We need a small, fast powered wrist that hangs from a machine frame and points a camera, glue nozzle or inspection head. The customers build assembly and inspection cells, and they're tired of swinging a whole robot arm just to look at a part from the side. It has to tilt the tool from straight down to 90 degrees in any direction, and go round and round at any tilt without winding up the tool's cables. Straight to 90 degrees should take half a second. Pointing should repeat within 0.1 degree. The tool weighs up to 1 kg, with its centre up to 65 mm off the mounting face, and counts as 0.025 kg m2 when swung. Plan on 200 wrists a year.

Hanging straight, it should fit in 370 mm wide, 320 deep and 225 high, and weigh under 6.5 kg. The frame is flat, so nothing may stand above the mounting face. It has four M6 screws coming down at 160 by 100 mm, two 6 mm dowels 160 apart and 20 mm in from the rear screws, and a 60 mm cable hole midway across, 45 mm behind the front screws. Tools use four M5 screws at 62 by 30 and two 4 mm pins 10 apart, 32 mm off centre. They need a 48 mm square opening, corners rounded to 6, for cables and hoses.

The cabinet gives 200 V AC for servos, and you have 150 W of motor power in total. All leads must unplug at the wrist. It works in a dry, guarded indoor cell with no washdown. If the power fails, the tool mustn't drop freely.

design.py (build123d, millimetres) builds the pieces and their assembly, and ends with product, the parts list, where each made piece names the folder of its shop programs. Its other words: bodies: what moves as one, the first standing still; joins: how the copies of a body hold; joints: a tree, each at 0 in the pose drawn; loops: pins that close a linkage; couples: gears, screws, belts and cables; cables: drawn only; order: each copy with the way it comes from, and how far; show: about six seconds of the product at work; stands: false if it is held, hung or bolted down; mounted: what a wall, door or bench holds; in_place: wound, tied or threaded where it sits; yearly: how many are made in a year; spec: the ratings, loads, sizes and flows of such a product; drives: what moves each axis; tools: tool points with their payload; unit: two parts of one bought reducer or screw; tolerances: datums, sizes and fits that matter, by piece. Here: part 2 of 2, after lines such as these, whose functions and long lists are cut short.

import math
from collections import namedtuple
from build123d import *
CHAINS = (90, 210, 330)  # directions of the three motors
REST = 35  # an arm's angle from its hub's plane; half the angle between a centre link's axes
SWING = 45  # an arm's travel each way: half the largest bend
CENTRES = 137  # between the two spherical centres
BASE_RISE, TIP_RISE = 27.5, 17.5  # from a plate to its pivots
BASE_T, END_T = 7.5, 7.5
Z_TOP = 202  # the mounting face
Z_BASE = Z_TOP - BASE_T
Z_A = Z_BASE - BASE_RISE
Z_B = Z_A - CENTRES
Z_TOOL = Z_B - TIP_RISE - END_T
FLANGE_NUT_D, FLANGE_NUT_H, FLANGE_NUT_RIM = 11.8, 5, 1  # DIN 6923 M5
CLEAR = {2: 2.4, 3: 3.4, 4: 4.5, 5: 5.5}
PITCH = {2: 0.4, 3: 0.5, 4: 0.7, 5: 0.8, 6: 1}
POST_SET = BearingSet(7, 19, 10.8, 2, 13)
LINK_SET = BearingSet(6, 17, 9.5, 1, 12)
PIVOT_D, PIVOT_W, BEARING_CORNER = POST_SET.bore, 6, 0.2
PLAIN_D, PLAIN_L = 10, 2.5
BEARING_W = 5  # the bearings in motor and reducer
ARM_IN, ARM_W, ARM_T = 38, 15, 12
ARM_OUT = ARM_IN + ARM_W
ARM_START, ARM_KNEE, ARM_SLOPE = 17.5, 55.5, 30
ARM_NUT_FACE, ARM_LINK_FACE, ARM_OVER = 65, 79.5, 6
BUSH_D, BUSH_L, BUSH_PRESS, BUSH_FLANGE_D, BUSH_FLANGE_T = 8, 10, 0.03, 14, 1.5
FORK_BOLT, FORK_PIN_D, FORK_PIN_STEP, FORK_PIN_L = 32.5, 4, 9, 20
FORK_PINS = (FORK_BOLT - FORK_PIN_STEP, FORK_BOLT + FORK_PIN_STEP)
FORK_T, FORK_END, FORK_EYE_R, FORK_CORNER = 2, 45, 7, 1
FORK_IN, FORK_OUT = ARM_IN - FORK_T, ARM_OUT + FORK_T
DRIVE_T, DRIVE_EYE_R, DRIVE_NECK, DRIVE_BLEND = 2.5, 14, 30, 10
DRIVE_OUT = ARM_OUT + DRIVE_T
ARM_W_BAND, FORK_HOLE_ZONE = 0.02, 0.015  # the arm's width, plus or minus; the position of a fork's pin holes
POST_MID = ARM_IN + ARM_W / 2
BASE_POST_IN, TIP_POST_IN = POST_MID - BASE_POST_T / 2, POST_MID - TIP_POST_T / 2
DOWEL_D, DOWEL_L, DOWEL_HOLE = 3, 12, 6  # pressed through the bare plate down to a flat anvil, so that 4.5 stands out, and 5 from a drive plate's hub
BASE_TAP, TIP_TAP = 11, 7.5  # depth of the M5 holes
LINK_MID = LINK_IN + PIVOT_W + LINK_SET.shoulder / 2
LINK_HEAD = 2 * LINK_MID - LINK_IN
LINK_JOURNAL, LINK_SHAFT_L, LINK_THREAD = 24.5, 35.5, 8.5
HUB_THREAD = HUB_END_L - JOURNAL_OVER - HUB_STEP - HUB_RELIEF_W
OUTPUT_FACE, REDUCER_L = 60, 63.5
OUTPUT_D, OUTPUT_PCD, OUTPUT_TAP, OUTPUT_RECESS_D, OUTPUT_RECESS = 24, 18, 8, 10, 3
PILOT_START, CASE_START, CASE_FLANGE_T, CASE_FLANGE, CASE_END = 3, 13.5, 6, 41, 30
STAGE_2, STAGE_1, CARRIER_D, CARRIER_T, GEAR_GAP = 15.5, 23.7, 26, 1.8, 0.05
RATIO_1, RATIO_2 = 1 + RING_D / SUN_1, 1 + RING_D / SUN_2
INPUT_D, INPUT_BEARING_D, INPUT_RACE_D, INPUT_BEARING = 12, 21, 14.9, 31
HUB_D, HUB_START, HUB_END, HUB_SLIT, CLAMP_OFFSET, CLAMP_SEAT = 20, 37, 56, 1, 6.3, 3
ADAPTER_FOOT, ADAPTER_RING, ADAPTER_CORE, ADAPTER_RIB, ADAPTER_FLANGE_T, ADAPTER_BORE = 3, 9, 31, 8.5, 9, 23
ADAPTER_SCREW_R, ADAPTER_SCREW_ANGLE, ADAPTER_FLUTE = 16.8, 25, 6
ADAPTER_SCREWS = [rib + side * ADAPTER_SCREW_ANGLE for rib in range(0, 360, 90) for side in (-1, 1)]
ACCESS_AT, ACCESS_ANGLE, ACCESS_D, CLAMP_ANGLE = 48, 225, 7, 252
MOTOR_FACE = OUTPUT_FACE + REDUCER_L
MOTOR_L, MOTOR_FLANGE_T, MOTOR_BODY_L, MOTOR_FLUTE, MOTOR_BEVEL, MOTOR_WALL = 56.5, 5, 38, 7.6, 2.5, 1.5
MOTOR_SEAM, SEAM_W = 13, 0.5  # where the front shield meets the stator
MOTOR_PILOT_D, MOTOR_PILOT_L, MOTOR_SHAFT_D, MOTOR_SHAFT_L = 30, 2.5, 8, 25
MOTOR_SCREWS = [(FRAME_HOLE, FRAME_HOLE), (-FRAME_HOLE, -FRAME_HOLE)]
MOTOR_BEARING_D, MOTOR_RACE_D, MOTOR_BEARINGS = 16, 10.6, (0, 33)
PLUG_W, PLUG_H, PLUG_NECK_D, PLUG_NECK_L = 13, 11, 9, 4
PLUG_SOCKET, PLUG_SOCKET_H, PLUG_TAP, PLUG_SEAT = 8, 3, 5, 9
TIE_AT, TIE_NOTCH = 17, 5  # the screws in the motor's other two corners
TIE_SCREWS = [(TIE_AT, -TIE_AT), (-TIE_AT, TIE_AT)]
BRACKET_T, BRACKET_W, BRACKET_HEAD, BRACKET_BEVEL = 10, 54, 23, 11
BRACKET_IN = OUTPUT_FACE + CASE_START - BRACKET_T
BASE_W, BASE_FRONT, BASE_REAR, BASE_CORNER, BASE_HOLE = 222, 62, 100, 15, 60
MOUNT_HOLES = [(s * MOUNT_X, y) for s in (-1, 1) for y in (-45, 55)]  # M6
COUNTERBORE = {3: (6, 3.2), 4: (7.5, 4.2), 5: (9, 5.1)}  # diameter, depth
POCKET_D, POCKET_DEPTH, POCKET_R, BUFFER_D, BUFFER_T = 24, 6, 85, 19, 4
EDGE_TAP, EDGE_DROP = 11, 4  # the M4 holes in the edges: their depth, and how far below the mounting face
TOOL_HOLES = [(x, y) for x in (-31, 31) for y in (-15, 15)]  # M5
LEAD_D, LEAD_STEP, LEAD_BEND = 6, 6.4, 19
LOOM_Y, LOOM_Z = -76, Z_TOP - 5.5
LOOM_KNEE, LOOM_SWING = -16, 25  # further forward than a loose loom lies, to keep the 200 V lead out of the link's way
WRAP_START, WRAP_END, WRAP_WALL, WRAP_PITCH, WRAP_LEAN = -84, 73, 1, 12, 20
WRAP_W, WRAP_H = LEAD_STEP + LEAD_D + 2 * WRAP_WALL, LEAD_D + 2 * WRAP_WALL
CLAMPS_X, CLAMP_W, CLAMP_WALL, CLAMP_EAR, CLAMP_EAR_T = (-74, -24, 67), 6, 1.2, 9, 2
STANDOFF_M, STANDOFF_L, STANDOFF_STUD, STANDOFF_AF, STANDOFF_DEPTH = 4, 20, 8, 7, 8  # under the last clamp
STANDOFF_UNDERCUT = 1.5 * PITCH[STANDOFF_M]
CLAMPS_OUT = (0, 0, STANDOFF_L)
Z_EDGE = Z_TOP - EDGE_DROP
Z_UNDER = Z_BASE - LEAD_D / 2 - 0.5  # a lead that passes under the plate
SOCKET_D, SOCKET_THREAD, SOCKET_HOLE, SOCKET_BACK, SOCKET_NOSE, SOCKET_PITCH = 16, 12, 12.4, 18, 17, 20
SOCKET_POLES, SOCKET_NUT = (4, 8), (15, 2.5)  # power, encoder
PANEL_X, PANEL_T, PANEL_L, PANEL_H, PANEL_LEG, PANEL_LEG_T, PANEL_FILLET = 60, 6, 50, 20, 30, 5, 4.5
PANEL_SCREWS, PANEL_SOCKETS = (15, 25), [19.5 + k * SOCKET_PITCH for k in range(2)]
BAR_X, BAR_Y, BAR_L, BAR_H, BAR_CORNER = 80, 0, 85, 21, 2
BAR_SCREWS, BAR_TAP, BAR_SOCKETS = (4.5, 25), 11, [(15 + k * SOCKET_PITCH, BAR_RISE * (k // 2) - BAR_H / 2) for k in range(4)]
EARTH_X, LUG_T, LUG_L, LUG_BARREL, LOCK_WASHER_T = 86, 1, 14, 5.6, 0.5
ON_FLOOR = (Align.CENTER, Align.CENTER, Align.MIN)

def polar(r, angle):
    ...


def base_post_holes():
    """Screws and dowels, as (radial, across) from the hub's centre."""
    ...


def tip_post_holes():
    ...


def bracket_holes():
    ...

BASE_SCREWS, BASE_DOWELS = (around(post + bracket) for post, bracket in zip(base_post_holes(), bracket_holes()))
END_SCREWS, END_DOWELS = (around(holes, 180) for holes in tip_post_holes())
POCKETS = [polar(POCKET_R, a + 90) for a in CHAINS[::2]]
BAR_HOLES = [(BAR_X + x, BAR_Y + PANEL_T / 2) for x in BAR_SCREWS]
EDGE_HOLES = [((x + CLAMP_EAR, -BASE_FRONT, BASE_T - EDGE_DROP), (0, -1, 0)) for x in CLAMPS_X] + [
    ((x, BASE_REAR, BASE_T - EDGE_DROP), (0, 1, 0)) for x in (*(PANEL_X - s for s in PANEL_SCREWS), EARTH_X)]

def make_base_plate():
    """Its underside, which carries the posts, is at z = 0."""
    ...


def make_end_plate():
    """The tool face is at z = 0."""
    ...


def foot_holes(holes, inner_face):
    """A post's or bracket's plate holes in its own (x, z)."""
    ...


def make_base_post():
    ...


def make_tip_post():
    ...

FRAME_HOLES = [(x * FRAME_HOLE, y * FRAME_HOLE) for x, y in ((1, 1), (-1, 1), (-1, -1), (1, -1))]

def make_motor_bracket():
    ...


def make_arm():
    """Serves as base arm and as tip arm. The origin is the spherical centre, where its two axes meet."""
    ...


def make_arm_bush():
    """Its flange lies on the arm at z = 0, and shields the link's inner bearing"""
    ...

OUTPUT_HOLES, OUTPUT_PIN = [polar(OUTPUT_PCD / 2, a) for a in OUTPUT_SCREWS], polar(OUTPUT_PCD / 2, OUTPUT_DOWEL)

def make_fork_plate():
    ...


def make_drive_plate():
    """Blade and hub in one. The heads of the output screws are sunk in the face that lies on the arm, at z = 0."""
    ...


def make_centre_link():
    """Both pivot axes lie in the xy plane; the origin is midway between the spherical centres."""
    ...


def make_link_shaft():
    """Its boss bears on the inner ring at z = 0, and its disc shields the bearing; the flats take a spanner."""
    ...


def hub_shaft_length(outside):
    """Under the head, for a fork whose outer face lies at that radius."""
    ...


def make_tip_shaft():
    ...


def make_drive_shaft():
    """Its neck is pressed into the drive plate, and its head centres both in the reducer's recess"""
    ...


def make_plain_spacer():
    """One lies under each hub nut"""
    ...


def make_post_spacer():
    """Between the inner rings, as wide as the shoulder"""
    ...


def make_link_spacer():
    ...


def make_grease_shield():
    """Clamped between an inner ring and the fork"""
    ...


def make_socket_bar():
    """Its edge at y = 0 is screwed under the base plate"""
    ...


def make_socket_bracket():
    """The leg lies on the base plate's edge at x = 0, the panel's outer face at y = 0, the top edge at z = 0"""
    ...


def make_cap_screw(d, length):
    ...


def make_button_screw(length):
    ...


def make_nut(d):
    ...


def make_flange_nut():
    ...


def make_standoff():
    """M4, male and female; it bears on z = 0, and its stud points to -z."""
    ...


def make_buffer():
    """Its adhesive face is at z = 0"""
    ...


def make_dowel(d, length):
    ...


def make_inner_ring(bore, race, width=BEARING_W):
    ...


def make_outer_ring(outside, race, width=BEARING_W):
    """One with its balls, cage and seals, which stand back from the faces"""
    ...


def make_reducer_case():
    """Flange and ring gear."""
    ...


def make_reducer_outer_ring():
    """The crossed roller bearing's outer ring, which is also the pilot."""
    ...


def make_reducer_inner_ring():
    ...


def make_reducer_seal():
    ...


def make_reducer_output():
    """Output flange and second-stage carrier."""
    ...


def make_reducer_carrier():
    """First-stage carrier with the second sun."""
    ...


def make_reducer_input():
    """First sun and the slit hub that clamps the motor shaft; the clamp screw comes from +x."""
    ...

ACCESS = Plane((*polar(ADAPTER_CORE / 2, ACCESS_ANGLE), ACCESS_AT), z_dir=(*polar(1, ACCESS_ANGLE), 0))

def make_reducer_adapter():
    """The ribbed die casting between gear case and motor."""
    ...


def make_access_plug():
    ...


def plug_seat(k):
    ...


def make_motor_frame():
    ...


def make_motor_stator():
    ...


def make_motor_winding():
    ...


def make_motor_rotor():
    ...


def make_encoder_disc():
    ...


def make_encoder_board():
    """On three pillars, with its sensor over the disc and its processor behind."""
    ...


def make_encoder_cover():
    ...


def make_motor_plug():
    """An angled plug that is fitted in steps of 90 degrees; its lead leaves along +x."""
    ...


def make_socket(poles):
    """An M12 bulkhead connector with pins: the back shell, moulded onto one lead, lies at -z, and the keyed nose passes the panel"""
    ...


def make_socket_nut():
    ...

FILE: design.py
def loom_corners(side=0.0):
    """The loom's course in plan, from the wrap's start to its end, `side` toward the base plate from its middle."""
    knee = LOOM_KNEE + side * math.tan(math.radians(LOOM_SWING / 2))
    near, far = LOOM_Y + side, LOOM_Y - STANDOFF_L + side
    return [(WRAP_START, near), (knee, near), (knee + STANDOFF_L / math.tan(math.radians(LOOM_SWING)), far), (WRAP_END, far)]


def make_spiral_wrap():
    """Round two leads that lie side by side at z = 0; its turns are drawn as leaning seams"""
    with BuildLine() as course:
        FilletPolyline(*loom_corners(), radius=LEAD_BEND)
    path, start = course.wire(), Plane((WRAP_START, LOOM_Y, 0), x_dir=(0, 1, 0), z_dir=(1, 0, 0))
    turns = int(path.length // WRAP_PITCH)
    with BuildPart() as seams:
        with Locations(*(Plane(path @ t, x_dir=(path % t).cross(Vector(0, 0, -1)), z_dir=path % t) for t in ((k + 0.5) / turns for k in range(turns)))):
            Box(1.5 * WRAP_W, 1.5 * WRAP_H, 2 * SEAM_W, rotation=(0, WRAP_LEAN, 0))
        with BuildSketch(start):
            SlotOverall(WRAP_W - WRAP_WALL, WRAP_H - WRAP_WALL)
        sweep(path=path, mode=Mode.SUBTRACT)
    with BuildPart() as wrap:
        with BuildSketch(start):
            SlotOverall(WRAP_W, WRAP_H)
            SlotOverall(WRAP_W - 2 * WRAP_WALL, LEAD_D, mode=Mode.SUBTRACT)
        sweep(path=path)
        add(seams.part, mode=Mode.SUBTRACT)
    return wrap.part


def make_cable_clamp():
    """A loop round the wrapped leads; its ear lies on the base plate's edge or the standoff at y = 0, with the screw at z = 0. The latch that opens it is drawn as part of the loop"""
    reach = LOOM_Y + BASE_FRONT
    with BuildPart() as clamp:
        with BuildSketch(Plane.YZ):
            with Locations((reach, LOOM_Z - Z_EDGE)):
                SlotOverall(WRAP_W + 2 * CLAMP_WALL, WRAP_H + 2 * CLAMP_WALL)
            with Locations((reach / 2, -1)):
                Rectangle(-reach, CLAMP_W - 1)
            with Locations((reach, LOOM_Z - Z_EDGE)):
                SlotOverall(WRAP_W, WRAP_H, mode=Mode.SUBTRACT)
        extrude(amount=CLAMP_W / 2, both=True)
        with BuildSketch(Plane.XZ):
            with Locations(((CLAMP_EAR + 1) / 2, 0)):
                RectangleRounded(CLAMP_EAR + CLAMP_W + 2, 2 * EDGE_DROP, 1)
            with Locations((CLAMP_EAR, 0)):
                Circle(CLEAR[4] / 2, mode=Mode.SUBTRACT)
        extrude(amount=CLAMP_EAR_T)
    return clamp.part


def make_earth_lug():
    """A crimp ring terminal M4; its barrel lies along +x"""
    with BuildPart() as lug:
        with BuildSketch():
            Circle(4)
            Rectangle(LUG_L / 2, 3, align=(Align.MIN, Align.CENTER))
            Circle(4.3 / 2, mode=Mode.SUBTRACT)
        extrude(amount=LUG_T)
        with Locations(Plane.YZ.offset(LUG_L / 2 - 1) * Pos(0, LUG_BARREL / 2 + 0.1)):
            Cylinder(LUG_BARREL / 2, LUG_L / 2 + 1, align=ON_FLOOR)
    return lug.part


def make_lock_washer():
    """DIN 6797 A, for M4"""
    with BuildPart() as washer:
        with BuildSketch():
            Circle(4)
            Circle(4.3 / 2, mode=Mode.SUBTRACT)
            with PolarLocations(4, 8):
                Rectangle(1.8, 1, mode=Mode.SUBTRACT)
        extrude(amount=LOCK_WASHER_T)
    return washer.part


# Places


def out(x):
    """On a chain's hub axis, z outward."""
    return Plane.YZ.offset(x).location


def inward(x):
    return out(x) * Rot(180, 0, 0)


def up_arm(y):
    """On an arm's link axis, z outward."""
    return Plane.ZX.offset(y).location


BASE_HUBS = [Pos(0, 0, Z_A) * Rot(0, 0, a) for a in CHAINS]
TIP_HUBS = [Pos(0, 0, Z_B) * Rot(0, 0, a) * Rot(0, 180, 0) for a in CHAINS]
BASE_ARMS, TIP_ARMS = ([hub * Rot(-REST, 0, 0) for hub in hubs] for hubs in (BASE_HUBS, TIP_HUBS))
ARMS = BASE_ARMS + TIP_ARMS
LINKS = [Pos(0, 0, Z_A - CENTRES / 2) * Rot(0, 0, a + 90) * Rot(90, 0, 0) for a in CHAINS]
REDUCERS = [hub * out(OUTPUT_FACE) for hub in BASE_HUBS]
MOTORS = [hub * out(MOTOR_FACE) for hub in BASE_HUBS]
FLIP = Rot(180, 0, 0)
# The twelve pivots, at the middle of the shoulder; the base arms' come first. Each bearing stands on its own face of the shoulder.
POST_PIVOTS, LINK_PIVOTS = [arm * out(POST_MID) for arm in ARMS], [arm * up_arm(LINK_MID) for arm in ARMS]
POST_BEARINGS, LINK_BEARINGS = ([place * side * Pos(0, 0, bearings.shoulder / 2) for place in pivots for side in (FLIP, Location())]
                                for pivots, bearings in ((POST_PIVOTS, POST_SET), (LINK_PIVOTS, LINK_SET)))
PLUG_PLACES = [motor * plug_seat(k).location * Rot(0, 0, turn) for motor, turn in zip(MOTORS, (0, 0, -90)) for k in (0, 1)]
PANEL = Pos(PANEL_X, BASE_REAR, Z_TOP) * Rot(0, 0, 90)
BAR = Pos(BAR_X, BAR_Y + PANEL_T, Z_BASE) * Rot(90, 0, 0)
# Power and encoder of the rear, the left and the right motor
SOCKET_PLACES = [PANEL * Pos(x, PANEL_T, -PANEL_H / 2) * Rot(90, 0, 0) for x in PANEL_SOCKETS] + [BAR * Pos(*BAR_SOCKETS[k], PANEL_T) * FLIP for k in (1, 0, 2, 3)]
EDGE_PLACES = [Pos(0, 0, Z_BASE) * Plane(at, x_dir=(-way[1], way[0], 0), z_dir=way).location for at, way in EDGE_HOLES]
EARTH_PLACE = EDGE_PLACES[-1] * Pos(0, 0, LOCK_WASHER_T) * Rot(0, 0, 180)

if __name__ == "__main__":
    base_plate, end_plate, bracket, base_post, tip_post = make_base_plate(), make_end_plate(), make_motor_bracket(), make_base_post(), make_tip_post()
    arm, fork_plate, drive_plate, link = make_arm(), make_fork_plate(), make_drive_plate(), make_centre_link()
    link_shaft, tip_shaft, drive_shaft = make_link_shaft(), make_tip_shaft(), make_drive_shaft()
    plain_spacer, post_spacer, link_spacer, shield, bush = make_plain_spacer(), make_post_spacer(), make_link_spacer(), make_grease_shield(), make_arm_bush()
    post_inner, post_outer = make_inner_ring(POST_SET.bore, POST_SET.race, PIVOT_W), make_outer_ring(POST_SET.outside, POST_SET.race, PIVOT_W)
    link_inner, link_outer = make_inner_ring(LINK_SET.bore, LINK_SET.race, PIVOT_W), make_outer_ring(LINK_SET.outside, LINK_SET.race, PIVOT_W)
    case, pilot, rollers, seal = make_reducer_case(), make_reducer_outer_ring(), make_reducer_inner_ring(), make_reducer_seal()
    output, first_stage, hub_in, adapter = make_reducer_output(), make_reducer_carrier(), make_reducer_input(), make_reducer_adapter()
    input_inner, input_outer = make_inner_ring(INPUT_D, INPUT_RACE_D), make_outer_ring(INPUT_BEARING_D, INPUT_RACE_D)
    frame, stator, winding, rotor = make_motor_frame(), make_motor_stator(), make_motor_winding(), make_motor_rotor()
    motor_inner, motor_outer = make_inner_ring(MOTOR_SHAFT_D, MOTOR_RACE_D), make_outer_ring(MOTOR_BEARING_D, MOTOR_RACE_D)
    disc, board, cover, plug, access_plug = make_encoder_disc(), make_encoder_board(), make_encoder_cover(), make_motor_plug(), make_access_plug()
    power_socket, encoder_socket, socket_nut, clamp = *map(make_socket, SOCKET_POLES), make_socket_nut(), make_cable_clamp()
    m2x4, m2x10, m4x10, buffer = make_cap_screw(2, 4), make_cap_screw(2, 10), make_cap_screw(4, 10), make_buffer()
    m3x8, m3x10, m3x12, m3x14, m4x12 = make_cap_screw(3, 8), make_cap_screw(3, 10), make_cap_screw(3, 12), make_cap_screw(3, 14), make_cap_screw(4, 12)
    m5x10, m5x12, m5x25, button_8, button_12 = make_cap_screw(5, 10), make_cap_screw(5, 12), make_cap_screw(5, 25), make_button_screw(8), make_button_screw(12)
    flange_nut, m5_nut, m6_nut, dowel, fork_pin = make_flange_nut(), make_nut(5), make_nut(6), make_dowel(DOWEL_D, DOWEL_L), make_dowel(FORK_PIN_D, FORK_PIN_L)

    assembly = Compound(children=[
        Pos(0, 0, Z_BASE) * base_plate,  # Base plate-1
        *[h * out(BRACKET_IN) * bracket for h in BASE_HUBS],  # Motor bracket
        *[h * out(BASE_POST_IN) * base_post for h in BASE_HUBS],  # Base post
        *[Pos(*p, Z_TOP - COUNTERBORE[5][1]) * m5x10 for p in BASE_SCREWS],  # Base screw
        *[Pos(*p, Z_TOP) * FLIP * dowel for p in BASE_DOWELS],  # Dowel
        *[Pos(*p, Z_BASE + POCKET_DEPTH) * FLIP * buffer for p in POCKETS],  # Buffer
        *[a * arm for a in ARMS],  # Arm
        *[a * up_arm(ARM_LINK_FACE) * bush for a in ARMS],  # Arm bush
        *[a * out(FORK_IN) * fork_plate for a in ARMS],  # Fork plate
        *[a * out(ARM_OUT) * fork_plate for a in TIP_ARMS],  # Fork plate
        *[a * out(ARM_OUT) * drive_plate for a in BASE_ARMS],  # Drive plate
        *[a * Pos(0, y, 0) * out(ARM_IN + (ARM_W - FORK_PIN_L) / 2) * fork_pin for a in ARMS for y in FORK_PINS],  # Fork pin
        *[a * Pos(0, FORK_BOLT, 0) * out(DRIVE_OUT) * m5x25 for a in BASE_ARMS],  # Fork screw
        *[a * Pos(0, FORK_BOLT, 0) * out(FORK_OUT) * m5x25 for a in TIP_ARMS],  # Fork screw
        *[a * Pos(0, FORK_BOLT, 0) * inward(FORK_IN) * m5_nut for a in ARMS],  # Fork nut
        *[a * out(OUTPUT_FACE) * drive_shaft for a in BASE_ARMS],  # Drive shaft
        *[a * out(FORK_OUT) * Rot(0, 0, 5) * tip_shaft for a in TIP_ARMS],  # Tip shaft
        *[a * inward(FORK_IN - PLAIN_L) * m6_nut for a in ARMS],  # Hub nut
        *[a * up_arm(LINK_HEAD) * link_shaft for a in ARMS],  # Link shaft
        *[a * up_arm(ARM_NUT_FACE) * FLIP * flange_nut for a in ARMS],  # Link nut
        *[a * inward(FORK_IN) * plain_spacer for a in ARMS],  # Plain spacer
        *[p * post_inner for p in POST_BEARINGS],  # Bearing inner ring
        *[p * post_outer for p in POST_BEARINGS],  # Bearing outer ring
        *[p * Pos(0, 0, PIVOT_W) * shield for p in POST_BEARINGS],  # Grease shield
        *[p * Pos(0, 0, -POST_SET.shoulder / 2) * post_spacer for p in POST_PIVOTS],  # Post spacer
        *[p * link_inner for p in LINK_BEARINGS],  # Link bearing inner ring
        *[p * link_outer for p in LINK_BEARINGS],  # Link bearing outer ring
        *[p * Pos(0, 0, -LINK_SET.shoulder / 2) * link_spacer for p in LINK_PIVOTS],  # Link spacer
        *[p * link for p in LINKS],  # Centre link
        *[h * out(TIP_POST_IN) * tip_post for h in TIP_HUBS],  # Tip post
        Pos(0, 0, Z_TOOL) * end_plate,  # End plate-1
        *[Pos(*p, Z_TOOL) * FLIP * m5x12 for p in END_SCREWS],  # Post screw
        *[Pos(*p, Z_TOOL) * dowel for p in END_DOWELS],  # Dowel
        *[a * out(ARM_OUT) * Pos(*OUTPUT_PIN) * dowel for a in BASE_ARMS],  # Dowel
        *[a * out(ARM_OUT) * Pos(*p, COUNTERBORE[4][1]) * FLIP * m4x10 for a in BASE_ARMS for p in OUTPUT_HOLES],  # Output screw
        *[r * case for r in REDUCERS],  # Reducer case
        *[r * pilot for r in REDUCERS],  # Reducer output bearing outer
        *[r * rollers for r in REDUCERS],  # Reducer output bearing inner
        *[r * seal for r in REDUCERS],  # Reducer shaft seal
        *[a * out(OUTPUT_FACE) * output for a in BASE_ARMS],  # Reducer output
        *[r * first_stage for r in REDUCERS],  # Reducer carrier
        *[r * Rot(0, 0, CLAMP_ANGLE) * hub_in for r in REDUCERS],  # Reducer input
        *[r * Pos(0, 0, INPUT_BEARING) * input_inner for r in REDUCERS],  # Reducer input bearing inner
        *[r * Pos(0, 0, INPUT_BEARING) * input_outer for r in REDUCERS],  # Reducer input bearing outer
        *[r * adapter for r in REDUCERS],  # Reducer adapter
        *[r * Pos(*polar(ADAPTER_SCREW_R, a), CASE_END + ADAPTER_FOOT) * m3x8 for r in REDUCERS for a in ADAPTER_SCREWS],  # Reducer adapter screw
        *[r * Rot(0, 0, CLAMP_ANGLE) * Pos(0, -CLAMP_OFFSET, ACCESS_AT) * out(CLAMP_SEAT) * m3x10 for r in REDUCERS],  # Reducer clamp screw
        *[r * ACCESS.location * access_plug for r in REDUCERS],  # Access plug
        *[r * Pos(*p, CASE_START + CASE_FLANGE_T) * m3x14 for r in REDUCERS for p in FRAME_HOLES],  # Reducer screw
        *[m * frame for m in MOTORS],  # Motor frame
        *[m * stator for m in MOTORS],  # Motor stator
        *[m * winding for m in MOTORS],  # Motor winding
        *[m * rotor for m in MOTORS],  # Motor rotor
        *[m * Pos(0, 0, z) * motor_inner for m in MOTORS for z in MOTOR_BEARINGS],  # Motor bearing inner
        *[m * Pos(0, 0, z) * motor_outer for m in MOTORS for z in MOTOR_BEARINGS],  # Motor bearing outer
        *[m * disc for m in MOTORS],  # Encoder disc
        *[m * board for m in MOTORS],  # Encoder board
        *[m * cover for m in MOTORS],  # Encoder cover
        *[m * Pos(*p, z) * m2x4 for m in MOTORS for z in (MOTOR_FLANGE_T, MOTOR_L - TIE_NOTCH) for p in TIE_SCREWS],  # Motor tie screw
        *[m * Pos(*p, MOTOR_FLANGE_T) * m4x12 for m in MOTORS for p in MOTOR_SCREWS],  # Motor screw
        *[p * plug for p in PLUG_PLACES[::2]],  # Power plug
        *[p * plug for p in PLUG_PLACES[1::2]],  # Encoder plug
        *[p * Pos(0, 0, PLUG_SEAT) * m2x10 for p in PLUG_PLACES],  # Plug screw
        *[Pos(x, -BASE_FRONT - off, Z_EDGE) * clamp for x, off in zip(CLAMPS_X, CLAMPS_OUT)],  # Cable clamp
        Pos(0, 0, LOOM_Z) * make_spiral_wrap(),  # Spiral wrap-1
        EDGE_PLACES[2] * Rot(0, 0, 90) * make_standoff(),  # Standoff-1
        PANEL * make_socket_bracket(),  # Socket bracket-1
        BAR * make_socket_bar(),  # Socket bar-1
        *[Pos(*p, Z_TOP - COUNTERBORE[3][1]) * m3x12 for p in BAR_HOLES],  # Bar screw
        *[p * power_socket for p in SOCKET_PLACES[::2]],  # Power socket
        *[p * encoder_socket for p in SOCKET_PLACES[1::2]],  # Encoder socket
        *[p * Pos(0, 0, PANEL_T) * socket_nut for p in SOCKET_PLACES],  # Socket nut
        EDGE_PLACES[-1] * make_lock_washer(),  # Lock washer-1
        EARTH_PLACE * make_earth_lug(),  # Earth lug-1
        EARTH_PLACE * Pos(0, 0, LUG_T) * button_8,  # Earth screw-1
        *[p * Pos(0, 0, off + CLAMP_EAR_T) * button_8 for p, off in zip(EDGE_PLACES, CLAMPS_OUT)],  # Clamp screw
        *[p * Pos(0, 0, PANEL_LEG_T) * button_12 for p in EDGE_PLACES[3:5]],  # Bracket screw
    ])


# What the product is made of, how it moves and how it goes together


def at(place, *point):
    return list((place * Pos(*point)).position)


def way(place, *direction):
    return [b - a for a, b in zip(at(place, 0, 0, 0), at(place, *direction))]


def of(name, k, each=1, after=0):
    """The copies of a piece that belong to chain or arm k."""
    return [f"{name}-{after + k * each + n + 1}" for n in range(each)]


def one(name, k):
    return f"{name}-{k + 1}"


def thread(male, d, start, end, pitch=None):
    return {"male": male, "d": d, "pitch": pitch or PITCH[d], "from": list(start), "to": list(end)}


def tapped(d, places, z0, z1):
    return [thread(False, d, (*p, z0), (*p, z1)) for p in places]


def made(name, material, finish, threads=()):
    return {name: {"folder": name.lower().replace(" ", "_"), "material": material, "finish": finish, **({"threads": list(threads)} if threads else {})}}


def parts(bought, *rows):
    """The parts of one bought unit: name, material, finish, grams, threads."""
    return {name: {"bought": bought, "material": material, "finish": finish, "grams": grams, **({"threads": more[0]} if more else {})} for name, material, finish, grams, *more in rows}


STEEL, ALUMINIUM = "steel C45", "aluminium 6061-T6"
ALLOY = "alloy steel 42CrMo4"  # quenched and tempered as sold
STRIP = "stainless spring steel 301"
NICKEL, ANODISED = "#a9a398 nickel", "#b4b5ba anodised aluminium"
REDUCER = "planetary gearbox 40 mm, two stages, 45:1, flange output, 6 N m rated, 10 N m peak, with motor adapter"
MOTOR = "AC servo motor 40 mm, 50 W, 200 V, 0.159 N m, 3000 rpm, with 24-bit absolute encoder"
POST_BEARING = "angular contact ball bearing 707, FAG B707-E-T-P4S-UL, 7 x 19 x 6, 25 deg, universally matched, static rating 1.1 kN"
LINK_BEARING = "angular contact ball bearing 706, FAG B706-E-T-P4S-UL, 6 x 17 x 6, 25 deg, universally matched, static rating 0.93 kN"
SOCKET_THREADS = [thread(True, SOCKET_THREAD, (0, 0, 0), (0, 0, SOCKET_NOSE), 1)]
REDUCER_FIXED = ("Reducer case", "Reducer output bearing outer", "Reducer shaft seal", "Reducer adapter", "Reducer input bearing outer")
REDUCER_OUTPUT, REDUCER_INPUT = ("Reducer output", "Reducer output bearing inner"), ("Reducer input", "Reducer input bearing inner", "Reducer clamp screw")
MOTOR_FIXED, MOTOR_TURNING = ("Motor frame", "Motor stator", "Motor winding", "Encoder board", "Encoder cover"), ("Motor rotor", "Encoder disc")


def each(names, k):
    return [one(name, k) for name in names]


def pair(side, k, at_link):
    """The inner or outer rings of arm k's hub pivot or link pivot."""
    return of(f"{'Link bearing' if at_link else 'Bearing'} {side} ring", k, 2)


def arm_copies(k):
    """All that moves with arm k: 0 to 2 are the base arms, 3 to 5 the tip arms."""
    both = [*each(("Arm", "Arm bush", "Fork plate", "Fork screw", "Fork nut", "Plain spacer", "Post spacer", "Hub nut", "Link shaft", "Link spacer", "Link nut"), k),
            *of("Fork pin", k, 2), *of("Grease shield", k, 2), *pair("inner", k, False), *pair("inner", k, True)]
    if k >= 3:
        return both + [one("Fork plate", k + 3), one("Tip shaft", k - 3)]
    return both + each(("Drive plate", "Drive shaft", *REDUCER_OUTPUT), k) + of("Output screw", k, 3) + [one("Dowel", k + 12)]


def hub_thread(outside):
    length = hub_shaft_length(outside)
    return [thread(True, 6, (0, 0, -length), (0, 0, HUB_THREAD - length))]


def foot_threads(holes, inner_face, rise, depth):
    return [thread(False, 5, (x, rise, z), (x, rise - depth + 1.3, z)) for x, z in foot_holes(holes[0], inner_face)]


def placed_holes(places):
    return [{"at": list(place), "position": FORK_HOLE_ZONE} for place in places]


def plate_tolerances(thickness):
    """A fork's plate is measured from its face, its eye and the far pin hole."""
    pins = [(x, 0, thickness / 2) for x in FORK_PINS]
    return {"datums": [[ARM_START, 0, 0], [0, 0, thickness / 2], list(pins[-1])], "features": placed_holes(pins)}


def arm_tolerances():
    """The arm is measured from its outer fork face, the bush's seat and the near pin hole."""
    pins = [(POST_MID, y, 0) for y in FORK_PINS]
    outer, inner = ([x, FORK_BOLT, ARM_T / 3] for x in (ARM_OUT, ARM_IN))
    return {"datums": [outer, [0, ARM_LINK_FACE - BUSH_L / 2, 0], list(pins[0])], "features": [{"at": inner, "place": ARM_W_BAND}, *placed_holes(pins)]}


def motor_threads(plug, ties):
    seat = plug_seat(plug).location
    return [thread(False, 2, at(seat, 0, 0, PLUG_SOCKET_H), at(seat, 0, 0, PLUG_SOCKET_H - PLUG_TAP)), *tapped(2, TIE_SCREWS, ties, ties - MOTOR_FLANGE_T + 0.5)]


def put(copies, place, direction, travel):
    return {"put": [copies] if isinstance(copies, str) else copies, "from": way(place, *direction), "travel": travel}


def first(*copies):
    return {"put": list(copies)}

OUT, IN, ALONG, BACK, UP, DOWN, WORLD = (1, 0, 0), (-1, 0, 0), (0, 1, 0), (0, -1, 0), (0, 0, 1), (0, 0, -1), Location()


def bearing_steps(k, at_link):
    """Each bearing is greased and pressed in from its own side, by its outer ring, down to the shoulder; the spacer lies between them."""
    near, far = (list(both) for both in zip(pair("inner", k, at_link), pair("outer", k, at_link)))
    inside, outside = (BACK, ALONG) if at_link else (IN, OUT)
    return [put(near, ARMS[k], inside, 8), put(one("Link spacer" if at_link else "Post spacer", k), ARMS[k], outside, 10), put(far, ARMS[k], outside, 8)]


def arm_steps(k):
    """Bush and pins are pressed into the bare arm."""
    return [first(one("Arm", k)), put(one("Arm bush", k), ARMS[k], ALONG, 12), put(of("Fork pin", k, 2), ARMS[k], OUT, 22)]


def drive_steps(k):
    """The post is fixed first. The reducer slides in on its shaft, with its bracket's four screws only snug, and the hub nut draws it home.
    Then the bracket's foot is screwed down, and the four are tightened through the adapter's holes before the motor covers them."""
    a, n = ARMS[k], k + 1
    reducer = each((*REDUCER_FIXED, *REDUCER_OUTPUT, *REDUCER_INPUT, "Reducer carrier"), k) + of("Reducer adapter screw", k, 8)
    motor = each((*MOTOR_FIXED, *MOTOR_TURNING), k) + of("Motor bearing inner", k, 2) + of("Motor bearing outer", k, 2) + of("Motor tie screw", k, 4)
    (post_screw, *bracket_screws), (inner_shield, outer_shield) = of("Base screw", k, 3), of("Grease shield", k, 2)
    return [
        {"group": f"base post {n}", "steps": [first(one("Base post", k)), *bearing_steps(k, False)]},
        put(f"@base post {n}", WORLD, DOWN, 10), put(post_screw, WORLD, UP, 20),
        # Shaft and dowel are pressed into the bare drive plate, on an anvil with a hole for the shaft. Nothing is pressed into the reducer.
        {"group": f"drive shaft {n}", "steps": [first(one("Drive plate", k)), put(one("Drive shaft", k), a, OUT, 35), put(one("Dowel", k + 12), a, OUT, 10)]},
        {"group": f"reducer {n}", "steps": [
            first(*reducer), put(one("Motor bracket", k), a, IN, 20),
            *({"put": [copy], "path": [way(a, 15, 0, 0), way(REDUCERS[k], *hole, 0)]} for copy, hole in zip(of("Reducer screw", k, 4), FRAME_HOLES)),
            put(f"@drive shaft {n}", a, IN, 12), put(of("Output screw", k, 3), a, IN, 15), put(outer_shield, a, IN, 28)]},
        put(f"@reducer {n}", a, OUT, 30),
        {"group": f"base arm {n}", "steps": arm_steps(k)},
        {"put": [f"@base arm {n}"], "path": [way(a, -5, 0, 0), way(a, 0, 50, 0)]},
        put(inner_shield, a, IN, 13), put(one("Fork plate", k), a, IN, 13), put(one("Fork screw", k), a, OUT, 28), put(one("Fork nut", k), a, IN, 8),
        put(one("Plain spacer", k), a, IN, 10), put(one("Hub nut", k), a, IN, 8), put(bracket_screws, WORLD, UP, 20),
        put(motor, a, OUT, 30), put(of("Motor screw", k, 2), a, OUT, 60), put(one("Access plug", k), REDUCERS[k] * ACCESS.location, UP, 10)]


def link_steps(k):
    """The centre link is bolted to its base arm."""
    link = [first(one("Centre link", k)), *bearing_steps(k, True), *bearing_steps(k + 3, True), put(one("Link shaft", k), ARMS[k], ALONG, 38)]
    return [{"group": f"link {k + 1}", "steps": link}, put(f"@link {k + 1}", ARMS[k], ALONG, 30), put(one("Link nut", k), ARMS[k], BACK, 30)]


def tip_steps():
    """The tip hub is built on the bench, like the base: dowels into the bare plate, the posts onto the dowels, their screws, and an arm round each post."""
    groups, hub = [], [first("End plate-1"), put(of("Dowel", 0, 6, 6), WORLD, UP, 10)]
    for k, tip in enumerate(TIP_ARMS):
        n, t = k + 1, k + 3
        groups += [{"group": f"tip post {n}", "steps": [first(one("Tip post", k)), *bearing_steps(t, False)]},
                   {"group": f"tip arm {n}", "steps": [*arm_steps(t), put(one("Fork plate", k + 6), tip, OUT, 6), put(one("Fork screw", t), tip, OUT, 28),
                                                       put(one("Tip shaft", k), tip, OUT, 30), put(of("Grease shield", t, 2)[1], tip, IN, 28)]}]
        hub += [put(f"@tip post {n}", WORLD, UP, 10), put(of("Post screw", k, 2), WORLD, DOWN, 16)]
    for t, tip in enumerate(TIP_ARMS, 3):
        hub += [put(f"@tip arm {t - 2}", tip, OUT, 30), put(of("Grease shield", t, 2)[0], tip, IN, 13), put(one("Fork plate", t), tip, IN, 13),
                put(one("Fork nut", t), tip, IN, 8), put(one("Plain spacer", t), tip, IN, 10), put(one("Hub nut", t), tip, IN, 8)]
    return [*groups, {"group": "tip hub", "steps": hub}]


def closing_steps(t):
    """A chain is closed by its last link shaft, which slides through the bearings into the tip arm's bush and is led in by its thinner end. Nothing is pressed into the linkage."""
    return [put(one("Link shaft", t), ARMS[t], ALONG, 38), put(one("Link nut", t), ARMS[t], BACK, 30)]


def socket_steps(k):
    """Motor k's two connectors go through their panel from behind."""
    place = SOCKET_PLACES[2 * k]
    return [put(each(("Power socket", "Encoder socket"), k), place, DOWN, SOCKET_NOSE + 1), put(of("Socket nut", k, 2), place, UP, 12)]


def arm_angles(bend, swivel):
    """The three drive angles, from the straight pose, that point the end plate so."""
    half, angles = math.radians(bend / 2), []
    for chain in CHAINS:
        across, down = math.sin(half) * math.sin(math.radians(swivel - chain)), math.cos(half)
        angles.append(math.degrees(math.asin(math.sin(math.radians(REST)) / math.hypot(across, down)) - math.atan2(across, down)) - REST)
    return angles


def point(bend, swivel, seconds):
    return {"move": {f"drive {k + 1}": round(angle, 2) for k, angle in enumerate(arm_angles(bend, swivel))}, "seconds": seconds, "steady": True}


def travel(start, end, seconds, step=5):
    """From one (bend, swivel) to another. The three drives share two freedoms, so the controller sets all three every few degrees."""
    count = round(max(abs(b - a) for a, b in zip(start, end)) / step)
    return [point(*(a + (b - a) * k / count for a, b in zip(start, end)), round(seconds / count, 3)) for k in range(1, count + 1)]


def lead(corners):
    """A lead along straight runs, bent to LEAD_BEND at each corner."""
    corners = [Vector(*c) for c in corners]
    runs = [(b - a).normalized() for a, b in zip(corners, corners[1:])]
    through = [(corners[0], runs[0])]
    for corner, before, after in zip(corners[1:], runs, runs[1:]):
        reach = LEAD_BEND * math.tan(math.radians(before.get_angle(after)) / 2)
        through += [(corner - before * reach, before), (corner + after * reach, after)]
    return {"d": LEAD_D, "finish": "black rubber", "through": [["base", list(p), list(run)] for p, run in (*through, (corners[-1], runs[-1]))]}


def motor_lead(k, plug):
    """From motor k's power (0) or encoder (1) plug to a connector of its own."""
    def start(run):
        return at(PLUG_PLACES[2 * k + plug], PLUG_W / 2 + PLUG_NECK_L + run, 0, PLUG_H / 2)

    def end(run):
        return at(SOCKET_PLACES[2 * k + plug], 0, 0, -SOCKET_BACK - run)

    if k == 0:
        corners = [(start(0)[0], end(0)[1], start(0)[2])]
    elif k == 1:
        x, ((_, near), *knees, (_, far)) = end(0)[0], loom_corners((plug - 0.5) * LEAD_STEP)
        corners = [start(9.5 + 17.5 * plug), (WRAP_START - 8, near, LOOM_Z), *((*knee, LOOM_Z) for knee in knees),
                   (x, far, LOOM_Z), (x, -BASE_FRONT - 6, Z_UNDER), (x, end(22)[1], Z_UNDER), end(4)]
    else:
        corners = [start(9.5 if plug else 10), end(5)]
    return lead([start(0), *corners, end(0)])


product = {
    "name": "Parallel link wrist module",
    "yearly": 200,
    "pieces": {
        **made("Base plate", STEEL, NICKEL, [thread(False, 4, p, Vector(*p) - Vector(*w) * (EDGE_TAP - 2)) for p, w in EDGE_HOLES] + tapped(6, MOUNT_HOLES, 0, BASE_T)),
        **made("Motor bracket", STEEL, NICKEL, foot_threads(bracket_holes(), BRACKET_IN, BASE_RISE, BASE_TAP) + tapped(3, FRAME_HOLES, 0, BRACKET_T)),
        **made("Base post", STEEL, NICKEL, foot_threads(base_post_holes(), BASE_POST_IN, BASE_RISE, BASE_TAP)),
        **made("Tip post", STEEL, NICKEL, foot_threads(tip_post_holes(), TIP_POST_IN, TIP_RISE, TIP_TAP)),
        **made("Centre link", STEEL, NICKEL),
        **made("Arm", ALUMINIUM, ANODISED),
        **made("End plate", ALUMINIUM, ANODISED, tapped(5, TOOL_HOLES, 0, END_T)),
        **made("Fork plate", ALLOY, "nickel"),
        **made("Drive plate", ALLOY, "nickel"),
        **made("Link shaft", ALLOY, "nickel", [thread(True, 5, (0, 0, -LINK_SHAFT_L), (0, 0, LINK_THREAD - LINK_SHAFT_L))]),
        **made("Tip shaft", ALLOY, "nickel", hub_thread(FORK_OUT)),
        **made("Drive shaft", ALLOY, "nickel", hub_thread(OUTPUT_FACE)),
        **made("Arm bush", ALLOY, "nickel"),
        **made("Plain spacer", ALLOY, "nickel"),
        **made("Post spacer", ALLOY, "blackened steel"),
        **made("Link spacer", ALLOY, "blackened steel"),
        **made("Grease shield", STRIP, "stainless steel"),
        **made("Socket bar", ALUMINIUM, "aluminium", [thread(False, 3, (x, 0, PANEL_T / 2), (x, 1 - BAR_TAP, PANEL_T / 2)) for x in BAR_SCREWS]),
        **made("Socket bracket", ALUMINIUM, "aluminium"),  # bare, like the bar, so that it earths the connectors' shells
        **{name: {"bought": size, "finish": "zinc"} for name, size in (  # class 12.9, zinc flake
            ("Base screw", "ISO4762 M5x10"), ("Reducer screw", "ISO4762 M3x14"), ("Output screw", "ISO4762 M4x10"))},
        **{name: {"bought": size, "finish": "stainless steel"} for name, size in (
            ("Post screw", "ISO4762 M5x12"), ("Fork screw", "ISO4762 M5x25"), ("Bar screw", "ISO4762 M3x12"), ("Motor screw", "ISO4762 M4x12"), ("Plug screw", "ISO4762 M2x10"),
            ("Earth screw", "ISO7380 M4x8"), ("Clamp screw", "ISO7380 M4x8"), ("Bracket screw", "ISO7380 M4x12"),
            ("Hub nut", "ISO4032 M6"), ("Fork nut", "ISO4032 M5"), ("Fork pin", "ISO2338 4x20"))},
        **parts("flange nut M5, smooth, class 8, zinc plated, DIN 6923", ("Link nut", "steel, class 8", "zinc steel", 2.1, tapped(5, [(0, 0)], 0, FLANGE_NUT_H))),
        **parts("hardened dowel pin 3 m6 x 12, steel, ISO 8734", ("Dowel", "hardened steel, 60 HRC", "ground steel", 0.67)),
        **parts(POST_BEARING, ("Bearing inner ring", "steel", "steel", 2.3), ("Bearing outer ring", "steel", "steel", 5.7)),
        **parts(LINK_BEARING, ("Link bearing inner ring", "steel", "steel", 1.8), ("Link bearing outer ring", "steel", "steel", 4.2)),
        **parts("self-adhesive polyurethane rubber buffer, flat, 19 x 4, 70 Shore A", ("Buffer", "rubber", "black rubber", 1.4)),
        **parts("male-female hexagon standoff M4 x 20 + 8, 7 across flats, brass", ("Standoff", "brass", "nickel", 7.21,
                [thread(True, STANDOFF_M, (0, 0, -STANDOFF_UNDERCUT), (0, 0, -STANDOFF_STUD)), *tapped(STANDOFF_M, [(0, 0)], STANDOFF_L, STANDOFF_L - STANDOFF_DEPTH)])),
        **parts(REDUCER,
                ("Reducer case", "steel", "nickel", 80, tapped(3, [polar(ADAPTER_SCREW_R, a) for a in ADAPTER_SCREWS], CASE_END, CASE_END - 7)),
                ("Reducer output bearing outer", "steel", "blackened steel", 42), ("Reducer output bearing inner", "steel", "steel", 10),
                ("Reducer shaft seal", "rubber NBR", "black rubber", 1),
                ("Reducer output", "steel", "steel", 60, tapped(4, OUTPUT_HOLES, 0, OUTPUT_TAP)),
                ("Reducer carrier", "steel", "steel", 25),
                ("Reducer input", "steel", "steel", 42, [thread(False, 3, (-HUB_SLIT / 2, -CLAMP_OFFSET, ACCESS_AT), (-7.7, -CLAMP_OFFSET, ACCESS_AT))]),
                ("Reducer input bearing inner", "steel", "steel", 2), ("Reducer input bearing outer", "steel", "steel", 4),
                ("Reducer adapter", "aluminium", "#a4a4a4 aluminium", 58, tapped(4, FRAME_HOLES, REDUCER_L, REDUCER_L - ADAPTER_FLANGE_T)
                 + [thread(False, ACCESS_D, ACCESS.origin, ACCESS.origin - ACCESS.z_dir * 4, 0.75)]),
                ("Reducer clamp screw", "steel", "blackened steel", 1, [thread(True, 3, (0, 0, 0), (0, 0, -10))]),
                ("Reducer adapter screw", "steel", "blackened steel", 0.9, [thread(True, 3, (0, 0, 0), (0, 0, -8))])),
        **parts("slotted screw plug M7 x 0.75", ("Access plug", "steel", "nickel", 1.5, [thread(True, ACCESS_D, (0, 0, 0), (0, 0, -3), 0.75)])),
        **parts(MOTOR,
                ("Motor frame", "aluminium", "black paint", 83, motor_threads(0, MOTOR_FLANGE_T)),
                ("Motor tie screw", "steel", "zinc", 0.2, [thread(True, 2, (0, 0, 0), (0, 0, -4))]), ("Motor stator", "electrical steel", "steel", 56), ("Motor winding", "copper", "copper", 60),
                ("Motor rotor", "steel", "steel", 53), ("Motor bearing inner", "steel", "steel", 1.4), ("Motor bearing outer", "steel", "steel", 2.6),
                ("Encoder disc", "aluminium", "aluminium", 2), ("Encoder board", "FR4", "green plastic", 6), ("Encoder cover", "PBT-GF30 V0", "black plastic", 17, motor_threads(1, MOTOR_L - TIE_NOTCH))),
        **parts("angled servo power plug, 4 poles, 250 V 3 A, keyed", ("Power plug", "PBT-GF30 V0", "dark grey plastic", 5)),
        **parts("angled encoder plug, 6 poles, 5 V, keyed", ("Encoder plug", "PBT-GF30 V0", "dark grey plastic", 5)),
        **parts("bulkhead connector M12 S-coded, 3 poles and leading earth, 630 V 12 A, moulded onto its lead", ("Power socket", "brass", "nickel", 16, SOCKET_THREADS)),
        **parts("bulkhead connector M12 A-coded, 8 poles, screened, 30 V 2 A, moulded onto its lead", ("Encoder socket", "brass", "nickel", 16, SOCKET_THREADS)),
        **parts("thin panel nut M12 x 1, hexagon 15", ("Socket nut", "brass", "nickel", 1.7, [thread(False, SOCKET_THREAD, (0, 0, 0), (0, 0, SOCKET_NUT[1]), 1)])),
        **parts("flat cable clip with latch, 14.4 x 8 inside, screw mount M4", ("Cable clamp", "PA6", "black plastic", 1)),
        **parts("spiral cable wrap, polyethylene, for bundles of 6 to 12", ("Spiral wrap", "LDPE", "black plastic", 3)),
        **parts("toothed lock washer DIN 6797 A M4", ("Lock washer", "spring steel", "zinc", 0.1)),
        **parts("bare crimp ring terminal M4, DIN 46234, 4-6 mm2", ("Earth lug", "copper", "tin", 2)),
    },
    "tolerances": {"Arm": arm_tolerances(), "Fork plate": plate_tolerances(FORK_T), "Drive plate": plate_tolerances(DRIVE_T)},
    "bodies": {
        "base": ["Base plate-1"],
        **{f"base arm {k + 1}": arm_copies(k) for k in range(3)},
        **{f"link {k + 1}": [one("Centre link", k), *pair("outer", k, True), *pair("outer", k + 3, True)] for k in range(3)},
        **{f"tip arm {k + 1}": arm_copies(k + 3) for k in range(3)},
        "end plate": ["End plate-1", *of("Tip post", 0, 3), *of("Post screw", 0, 6), *of("Dowel", 0, 6, 6), *(copy for k in (3, 4, 5) for copy in pair("outer", k, False))],
        **{f"carrier {k + 1}": [one("Reducer carrier", k)] for k in range(3)},
        **{f"rotor {k + 1}": each((*REDUCER_INPUT, *MOTOR_TURNING), k) + of("Motor bearing inner", k, 2) for k in range(3)},
    },
    # Screws and nuts take medium thread locker. Hub nuts, A2-70, 10 N m, 9 kN on the inner rings, so that the fork plates don't slip on their shaft. Post screws 5 N m.
    # Link nuts 6.5 N m, 7 kN: the stack stays shut up to 12 N m, and 10 after 0.01 of bedding, against 6.2 at peak torque. Nut and bush bear on the arm with 130 MPa at most.
    # Output screws, class 12.9, 4.5 N m, 6.2 kN each: at a friction of 0.12 the flange holds 20 N m, twice the peak torque, and its dowel only clocks it.
    # Base screws 8 N m, 9 kN each; reducer screws 2 N m, whose friction holds 2 kN against the 1 kN of peak torque and side load.
    "joins": [
        *([ring_copy, one("Base post", k) if k < 3 else one("Tip post", k - 3), "press"] for k in range(6) for ring_copy in pair("outer", k, False)),
        *([ring_copy, one("Centre link", k % 3), "press"] for k in range(6) for ring_copy in pair("outer", k, True)),
        *([pin, one("Arm", k), "press"] for k in range(6) for pin in of("Fork pin", k, 2)),
        *([*each(("Arm bush", "Arm"), k), "press"] for k in range(6)),
        *([copy, "Base plate-1", "glue"] for copy in of("Buffer", 0, 2)),
        *([pin, "Base plate-1", "press"] for pin in of("Dowel", 0, 6)),
        *([pin, "End plate-1", "press"] for pin in of("Dowel", 0, 6, 6)),
        *([one("Dowel", k + 12), one("Drive plate", k), "press"] for k in range(3)),
        *([*each(("Drive shaft", "Drive plate"), k), "press"] for k in range(3)),
        *([*each(("Reducer input", "Motor rotor"), k), "clamp"] for k in range(3)),
        *([copy, "Spiral wrap-1", "clamp"] for copy in of("Cable clamp", 0, 3)),
    ],
    # The three drives share two freedoms: each has its range only with the other two, as the controller holds the bend within 90 degrees
    "joints": [joint for k, (base, tip) in enumerate(zip(BASE_ARMS, TIP_ARMS), 1) for joint in (
        {"name": f"drive {k}", "type": "hinge", "on": "base", "moves": f"base arm {k}", "at": at(base, POST_MID, 0, 0), "axis": way(base, *IN), "range": [-SWING, SWING]},
        {"name": f"upper pivot {k}", "type": "hinge", "on": f"base arm {k}", "moves": f"link {k}", "at": at(base, 0, LINK_MID, 0), "axis": way(base, *ALONG)},
        {"name": f"lower pivot {k}", "type": "hinge", "on": f"link {k}", "moves": f"tip arm {k}", "at": at(tip, 0, LINK_MID, 0), "axis": way(tip, *ALONG)},
        {"name": f"carrier {k}", "type": "hinge", "on": "base", "moves": f"carrier {k}", "at": at(base, OUTPUT_FACE + STAGE_1, 0, 0), "axis": way(base, *IN)},
        {"name": f"rotor {k}", "type": "hinge", "on": "base", "moves": f"rotor {k}", "at": at(base, MOTOR_FACE + BEARING_W / 2, 0, 0), "axis": way(base, *IN)})
    ] + [{"name": "tip pivot", "type": "hinge", "on": "tip arm 1", "moves": "end plate", "at": at(TIP_ARMS[0], POST_MID, 0, 0), "axis": way(TIP_ARMS[0], *OUT)}],
    # The other two tip pivots close the linkage, each in its two bearings.
    "loops": [{"between": [f"tip arm {k + 1}", "end plate"], "at": at(TIP_ARMS[k], POST_MID + s * (PIVOT_W + POST_SET.shoulder) / 2, 0, 0), "axis": way(TIP_ARMS[k], *OUT)}
              for k in (1, 2) for s in (-1, 1)],
    # Gear teeth inside the bought reducer are left undrawn
    "couples": [couple for k in range(3) for couple in (
        {"follows": f"carrier {k + 1}", "drive": f"drive {k + 1}", "ratio": RATIO_2, "between": each(("Reducer carrier", "Reducer output"), k), "unit": True},
        {"follows": f"rotor {k + 1}", "drive": f"carrier {k + 1}", "ratio": RATIO_1, "between": each(("Reducer input", "Reducer carrier"), k), "unit": True})],
    # 0.159 N m x 45 x 0.85 = 6 N m; the drivers hold the peak to the reducer's 10 N m; 3000 rpm / 45 = 400 deg/s
    "drives": [{"joint": f"drive {k + 1}", "by": each(("Motor stator", "Motor rotor"), k), "rated": 6, "peak": 10, "speed": 400, "brake": False} for k in range(3)],
    "tools": [{"on": "End plate-1", "at": [0, 0, Z_TOOL], "payload_kg": 1}],
    # Supply, from the cabinet, which is left out: 200 V AC through a 6 A breaker to three servo drivers, which trip on overcurrent and overload;
    # a motor takes 0.55 A rated and 0.9 A at the peak torque. 5 V DC, 0.2 A, from each driver to its encoder.
    # Driver 1: rear motor (Motor frame-1). Driver 2: left motor (Motor frame-2). Driver 3: right motor (Motor frame-3).
    # Power socket-1 to -3 (U, V, W, and an earth contact that makes first): one lead of 4 x 0.75 mm2 each, to the Power plug of the same number.
    # Encoder socket-1 to -3: one screened lead of 3 pairs (5 V, data, battery) each, to the Encoder plug of the same number.
    # Each motor is earthed by its own lead. The base plate has an earth screw of its own, whose lug takes the cabinet's 4 mm2 protective conductor.
    # Stops: the cabinet's two-channel stop button is a category 1 stop (SS1): the drivers brake all three motors along the path, then cut them by safe torque off.
    # The guard door is locked until the wrist has come to hang straight and the torque is off.
    # Toward 90 degrees of bend the controller tapers the speed to what would coast to rest within 93, the relay's delay included: there a tip arm can reach a reducer.
    # The motors have no holding brakes. On a trip, a power cut or torque off, each driver's dynamic brake relay drops and shorts the windings, and the tool sinks slowly.
    "cables": [motor_lead(k, plug) for k in range(3) for plug in (0, 1)],
    "order": [
        first("Base plate-1"), put(of("Dowel", 0, 6) + of("Buffer", 0, 2), WORLD, DOWN, 10),
        *(step for k in range(3) for step in drive_steps(k)),
        *(step for k in range(3) for step in link_steps(k)),
        *tip_steps(), put("@tip hub", WORLD, DOWN, 60), *(step for t in (3, 4, 5) for step in closing_steps(t)),
        put(["Socket bracket-1", "Lock washer-1"], WORLD, ALONG, 10), put("Earth lug-1", WORLD, ALONG, 10), put(["Earth screw-1", *of("Bracket screw", 0, 2)], WORLD, ALONG, 14),
        *socket_steps(0),
        {"group": "socket bar", "steps": [first("Socket bar-1"), *socket_steps(1), *socket_steps(2)]}, put("@socket bar", WORLD, OUT, 60), put(of("Bar screw", 0, 2), WORLD, UP, 18),
        put("Standoff-1", WORLD, BACK, 10), put(of("Cable clamp", 0, 3), WORLD, BACK, 10), put(of("Clamp screw", 0, 3), WORLD, BACK, 14),
        put(of("Power plug", 0, 3) + of("Encoder plug", 0, 3), WORLD, UP, 10), put(of("Plug screw", 0, 6), WORLD, UP, 15),
        {"put": ["Spiral wrap-1"], "in_place": "wound"},
    ],
    "show": [*travel((0, 270), (90, 270), 1.2), *travel((90, 270), (90, 630), 3.6), *travel((90, 270), (0, 270), 1.2)],
    "stands": False,
    "mounted": ["Base plate-1"],
    "spec": {"size": [331, 286, 202], "grams": 5600, "volts": 200, "watts": 150,
             # The payload, 1 kg at 0.025 kg m2, as hard as the drives' peak torque can swing it
             "loads": [{"on": "End plate-1", "newtons": 45, "way": OUT, "at": [0, 0, Z_TOOL - 65]}, *({"joint": f"drive {k + 1}", "newton_metres": 10} for k in range(3))]},
}
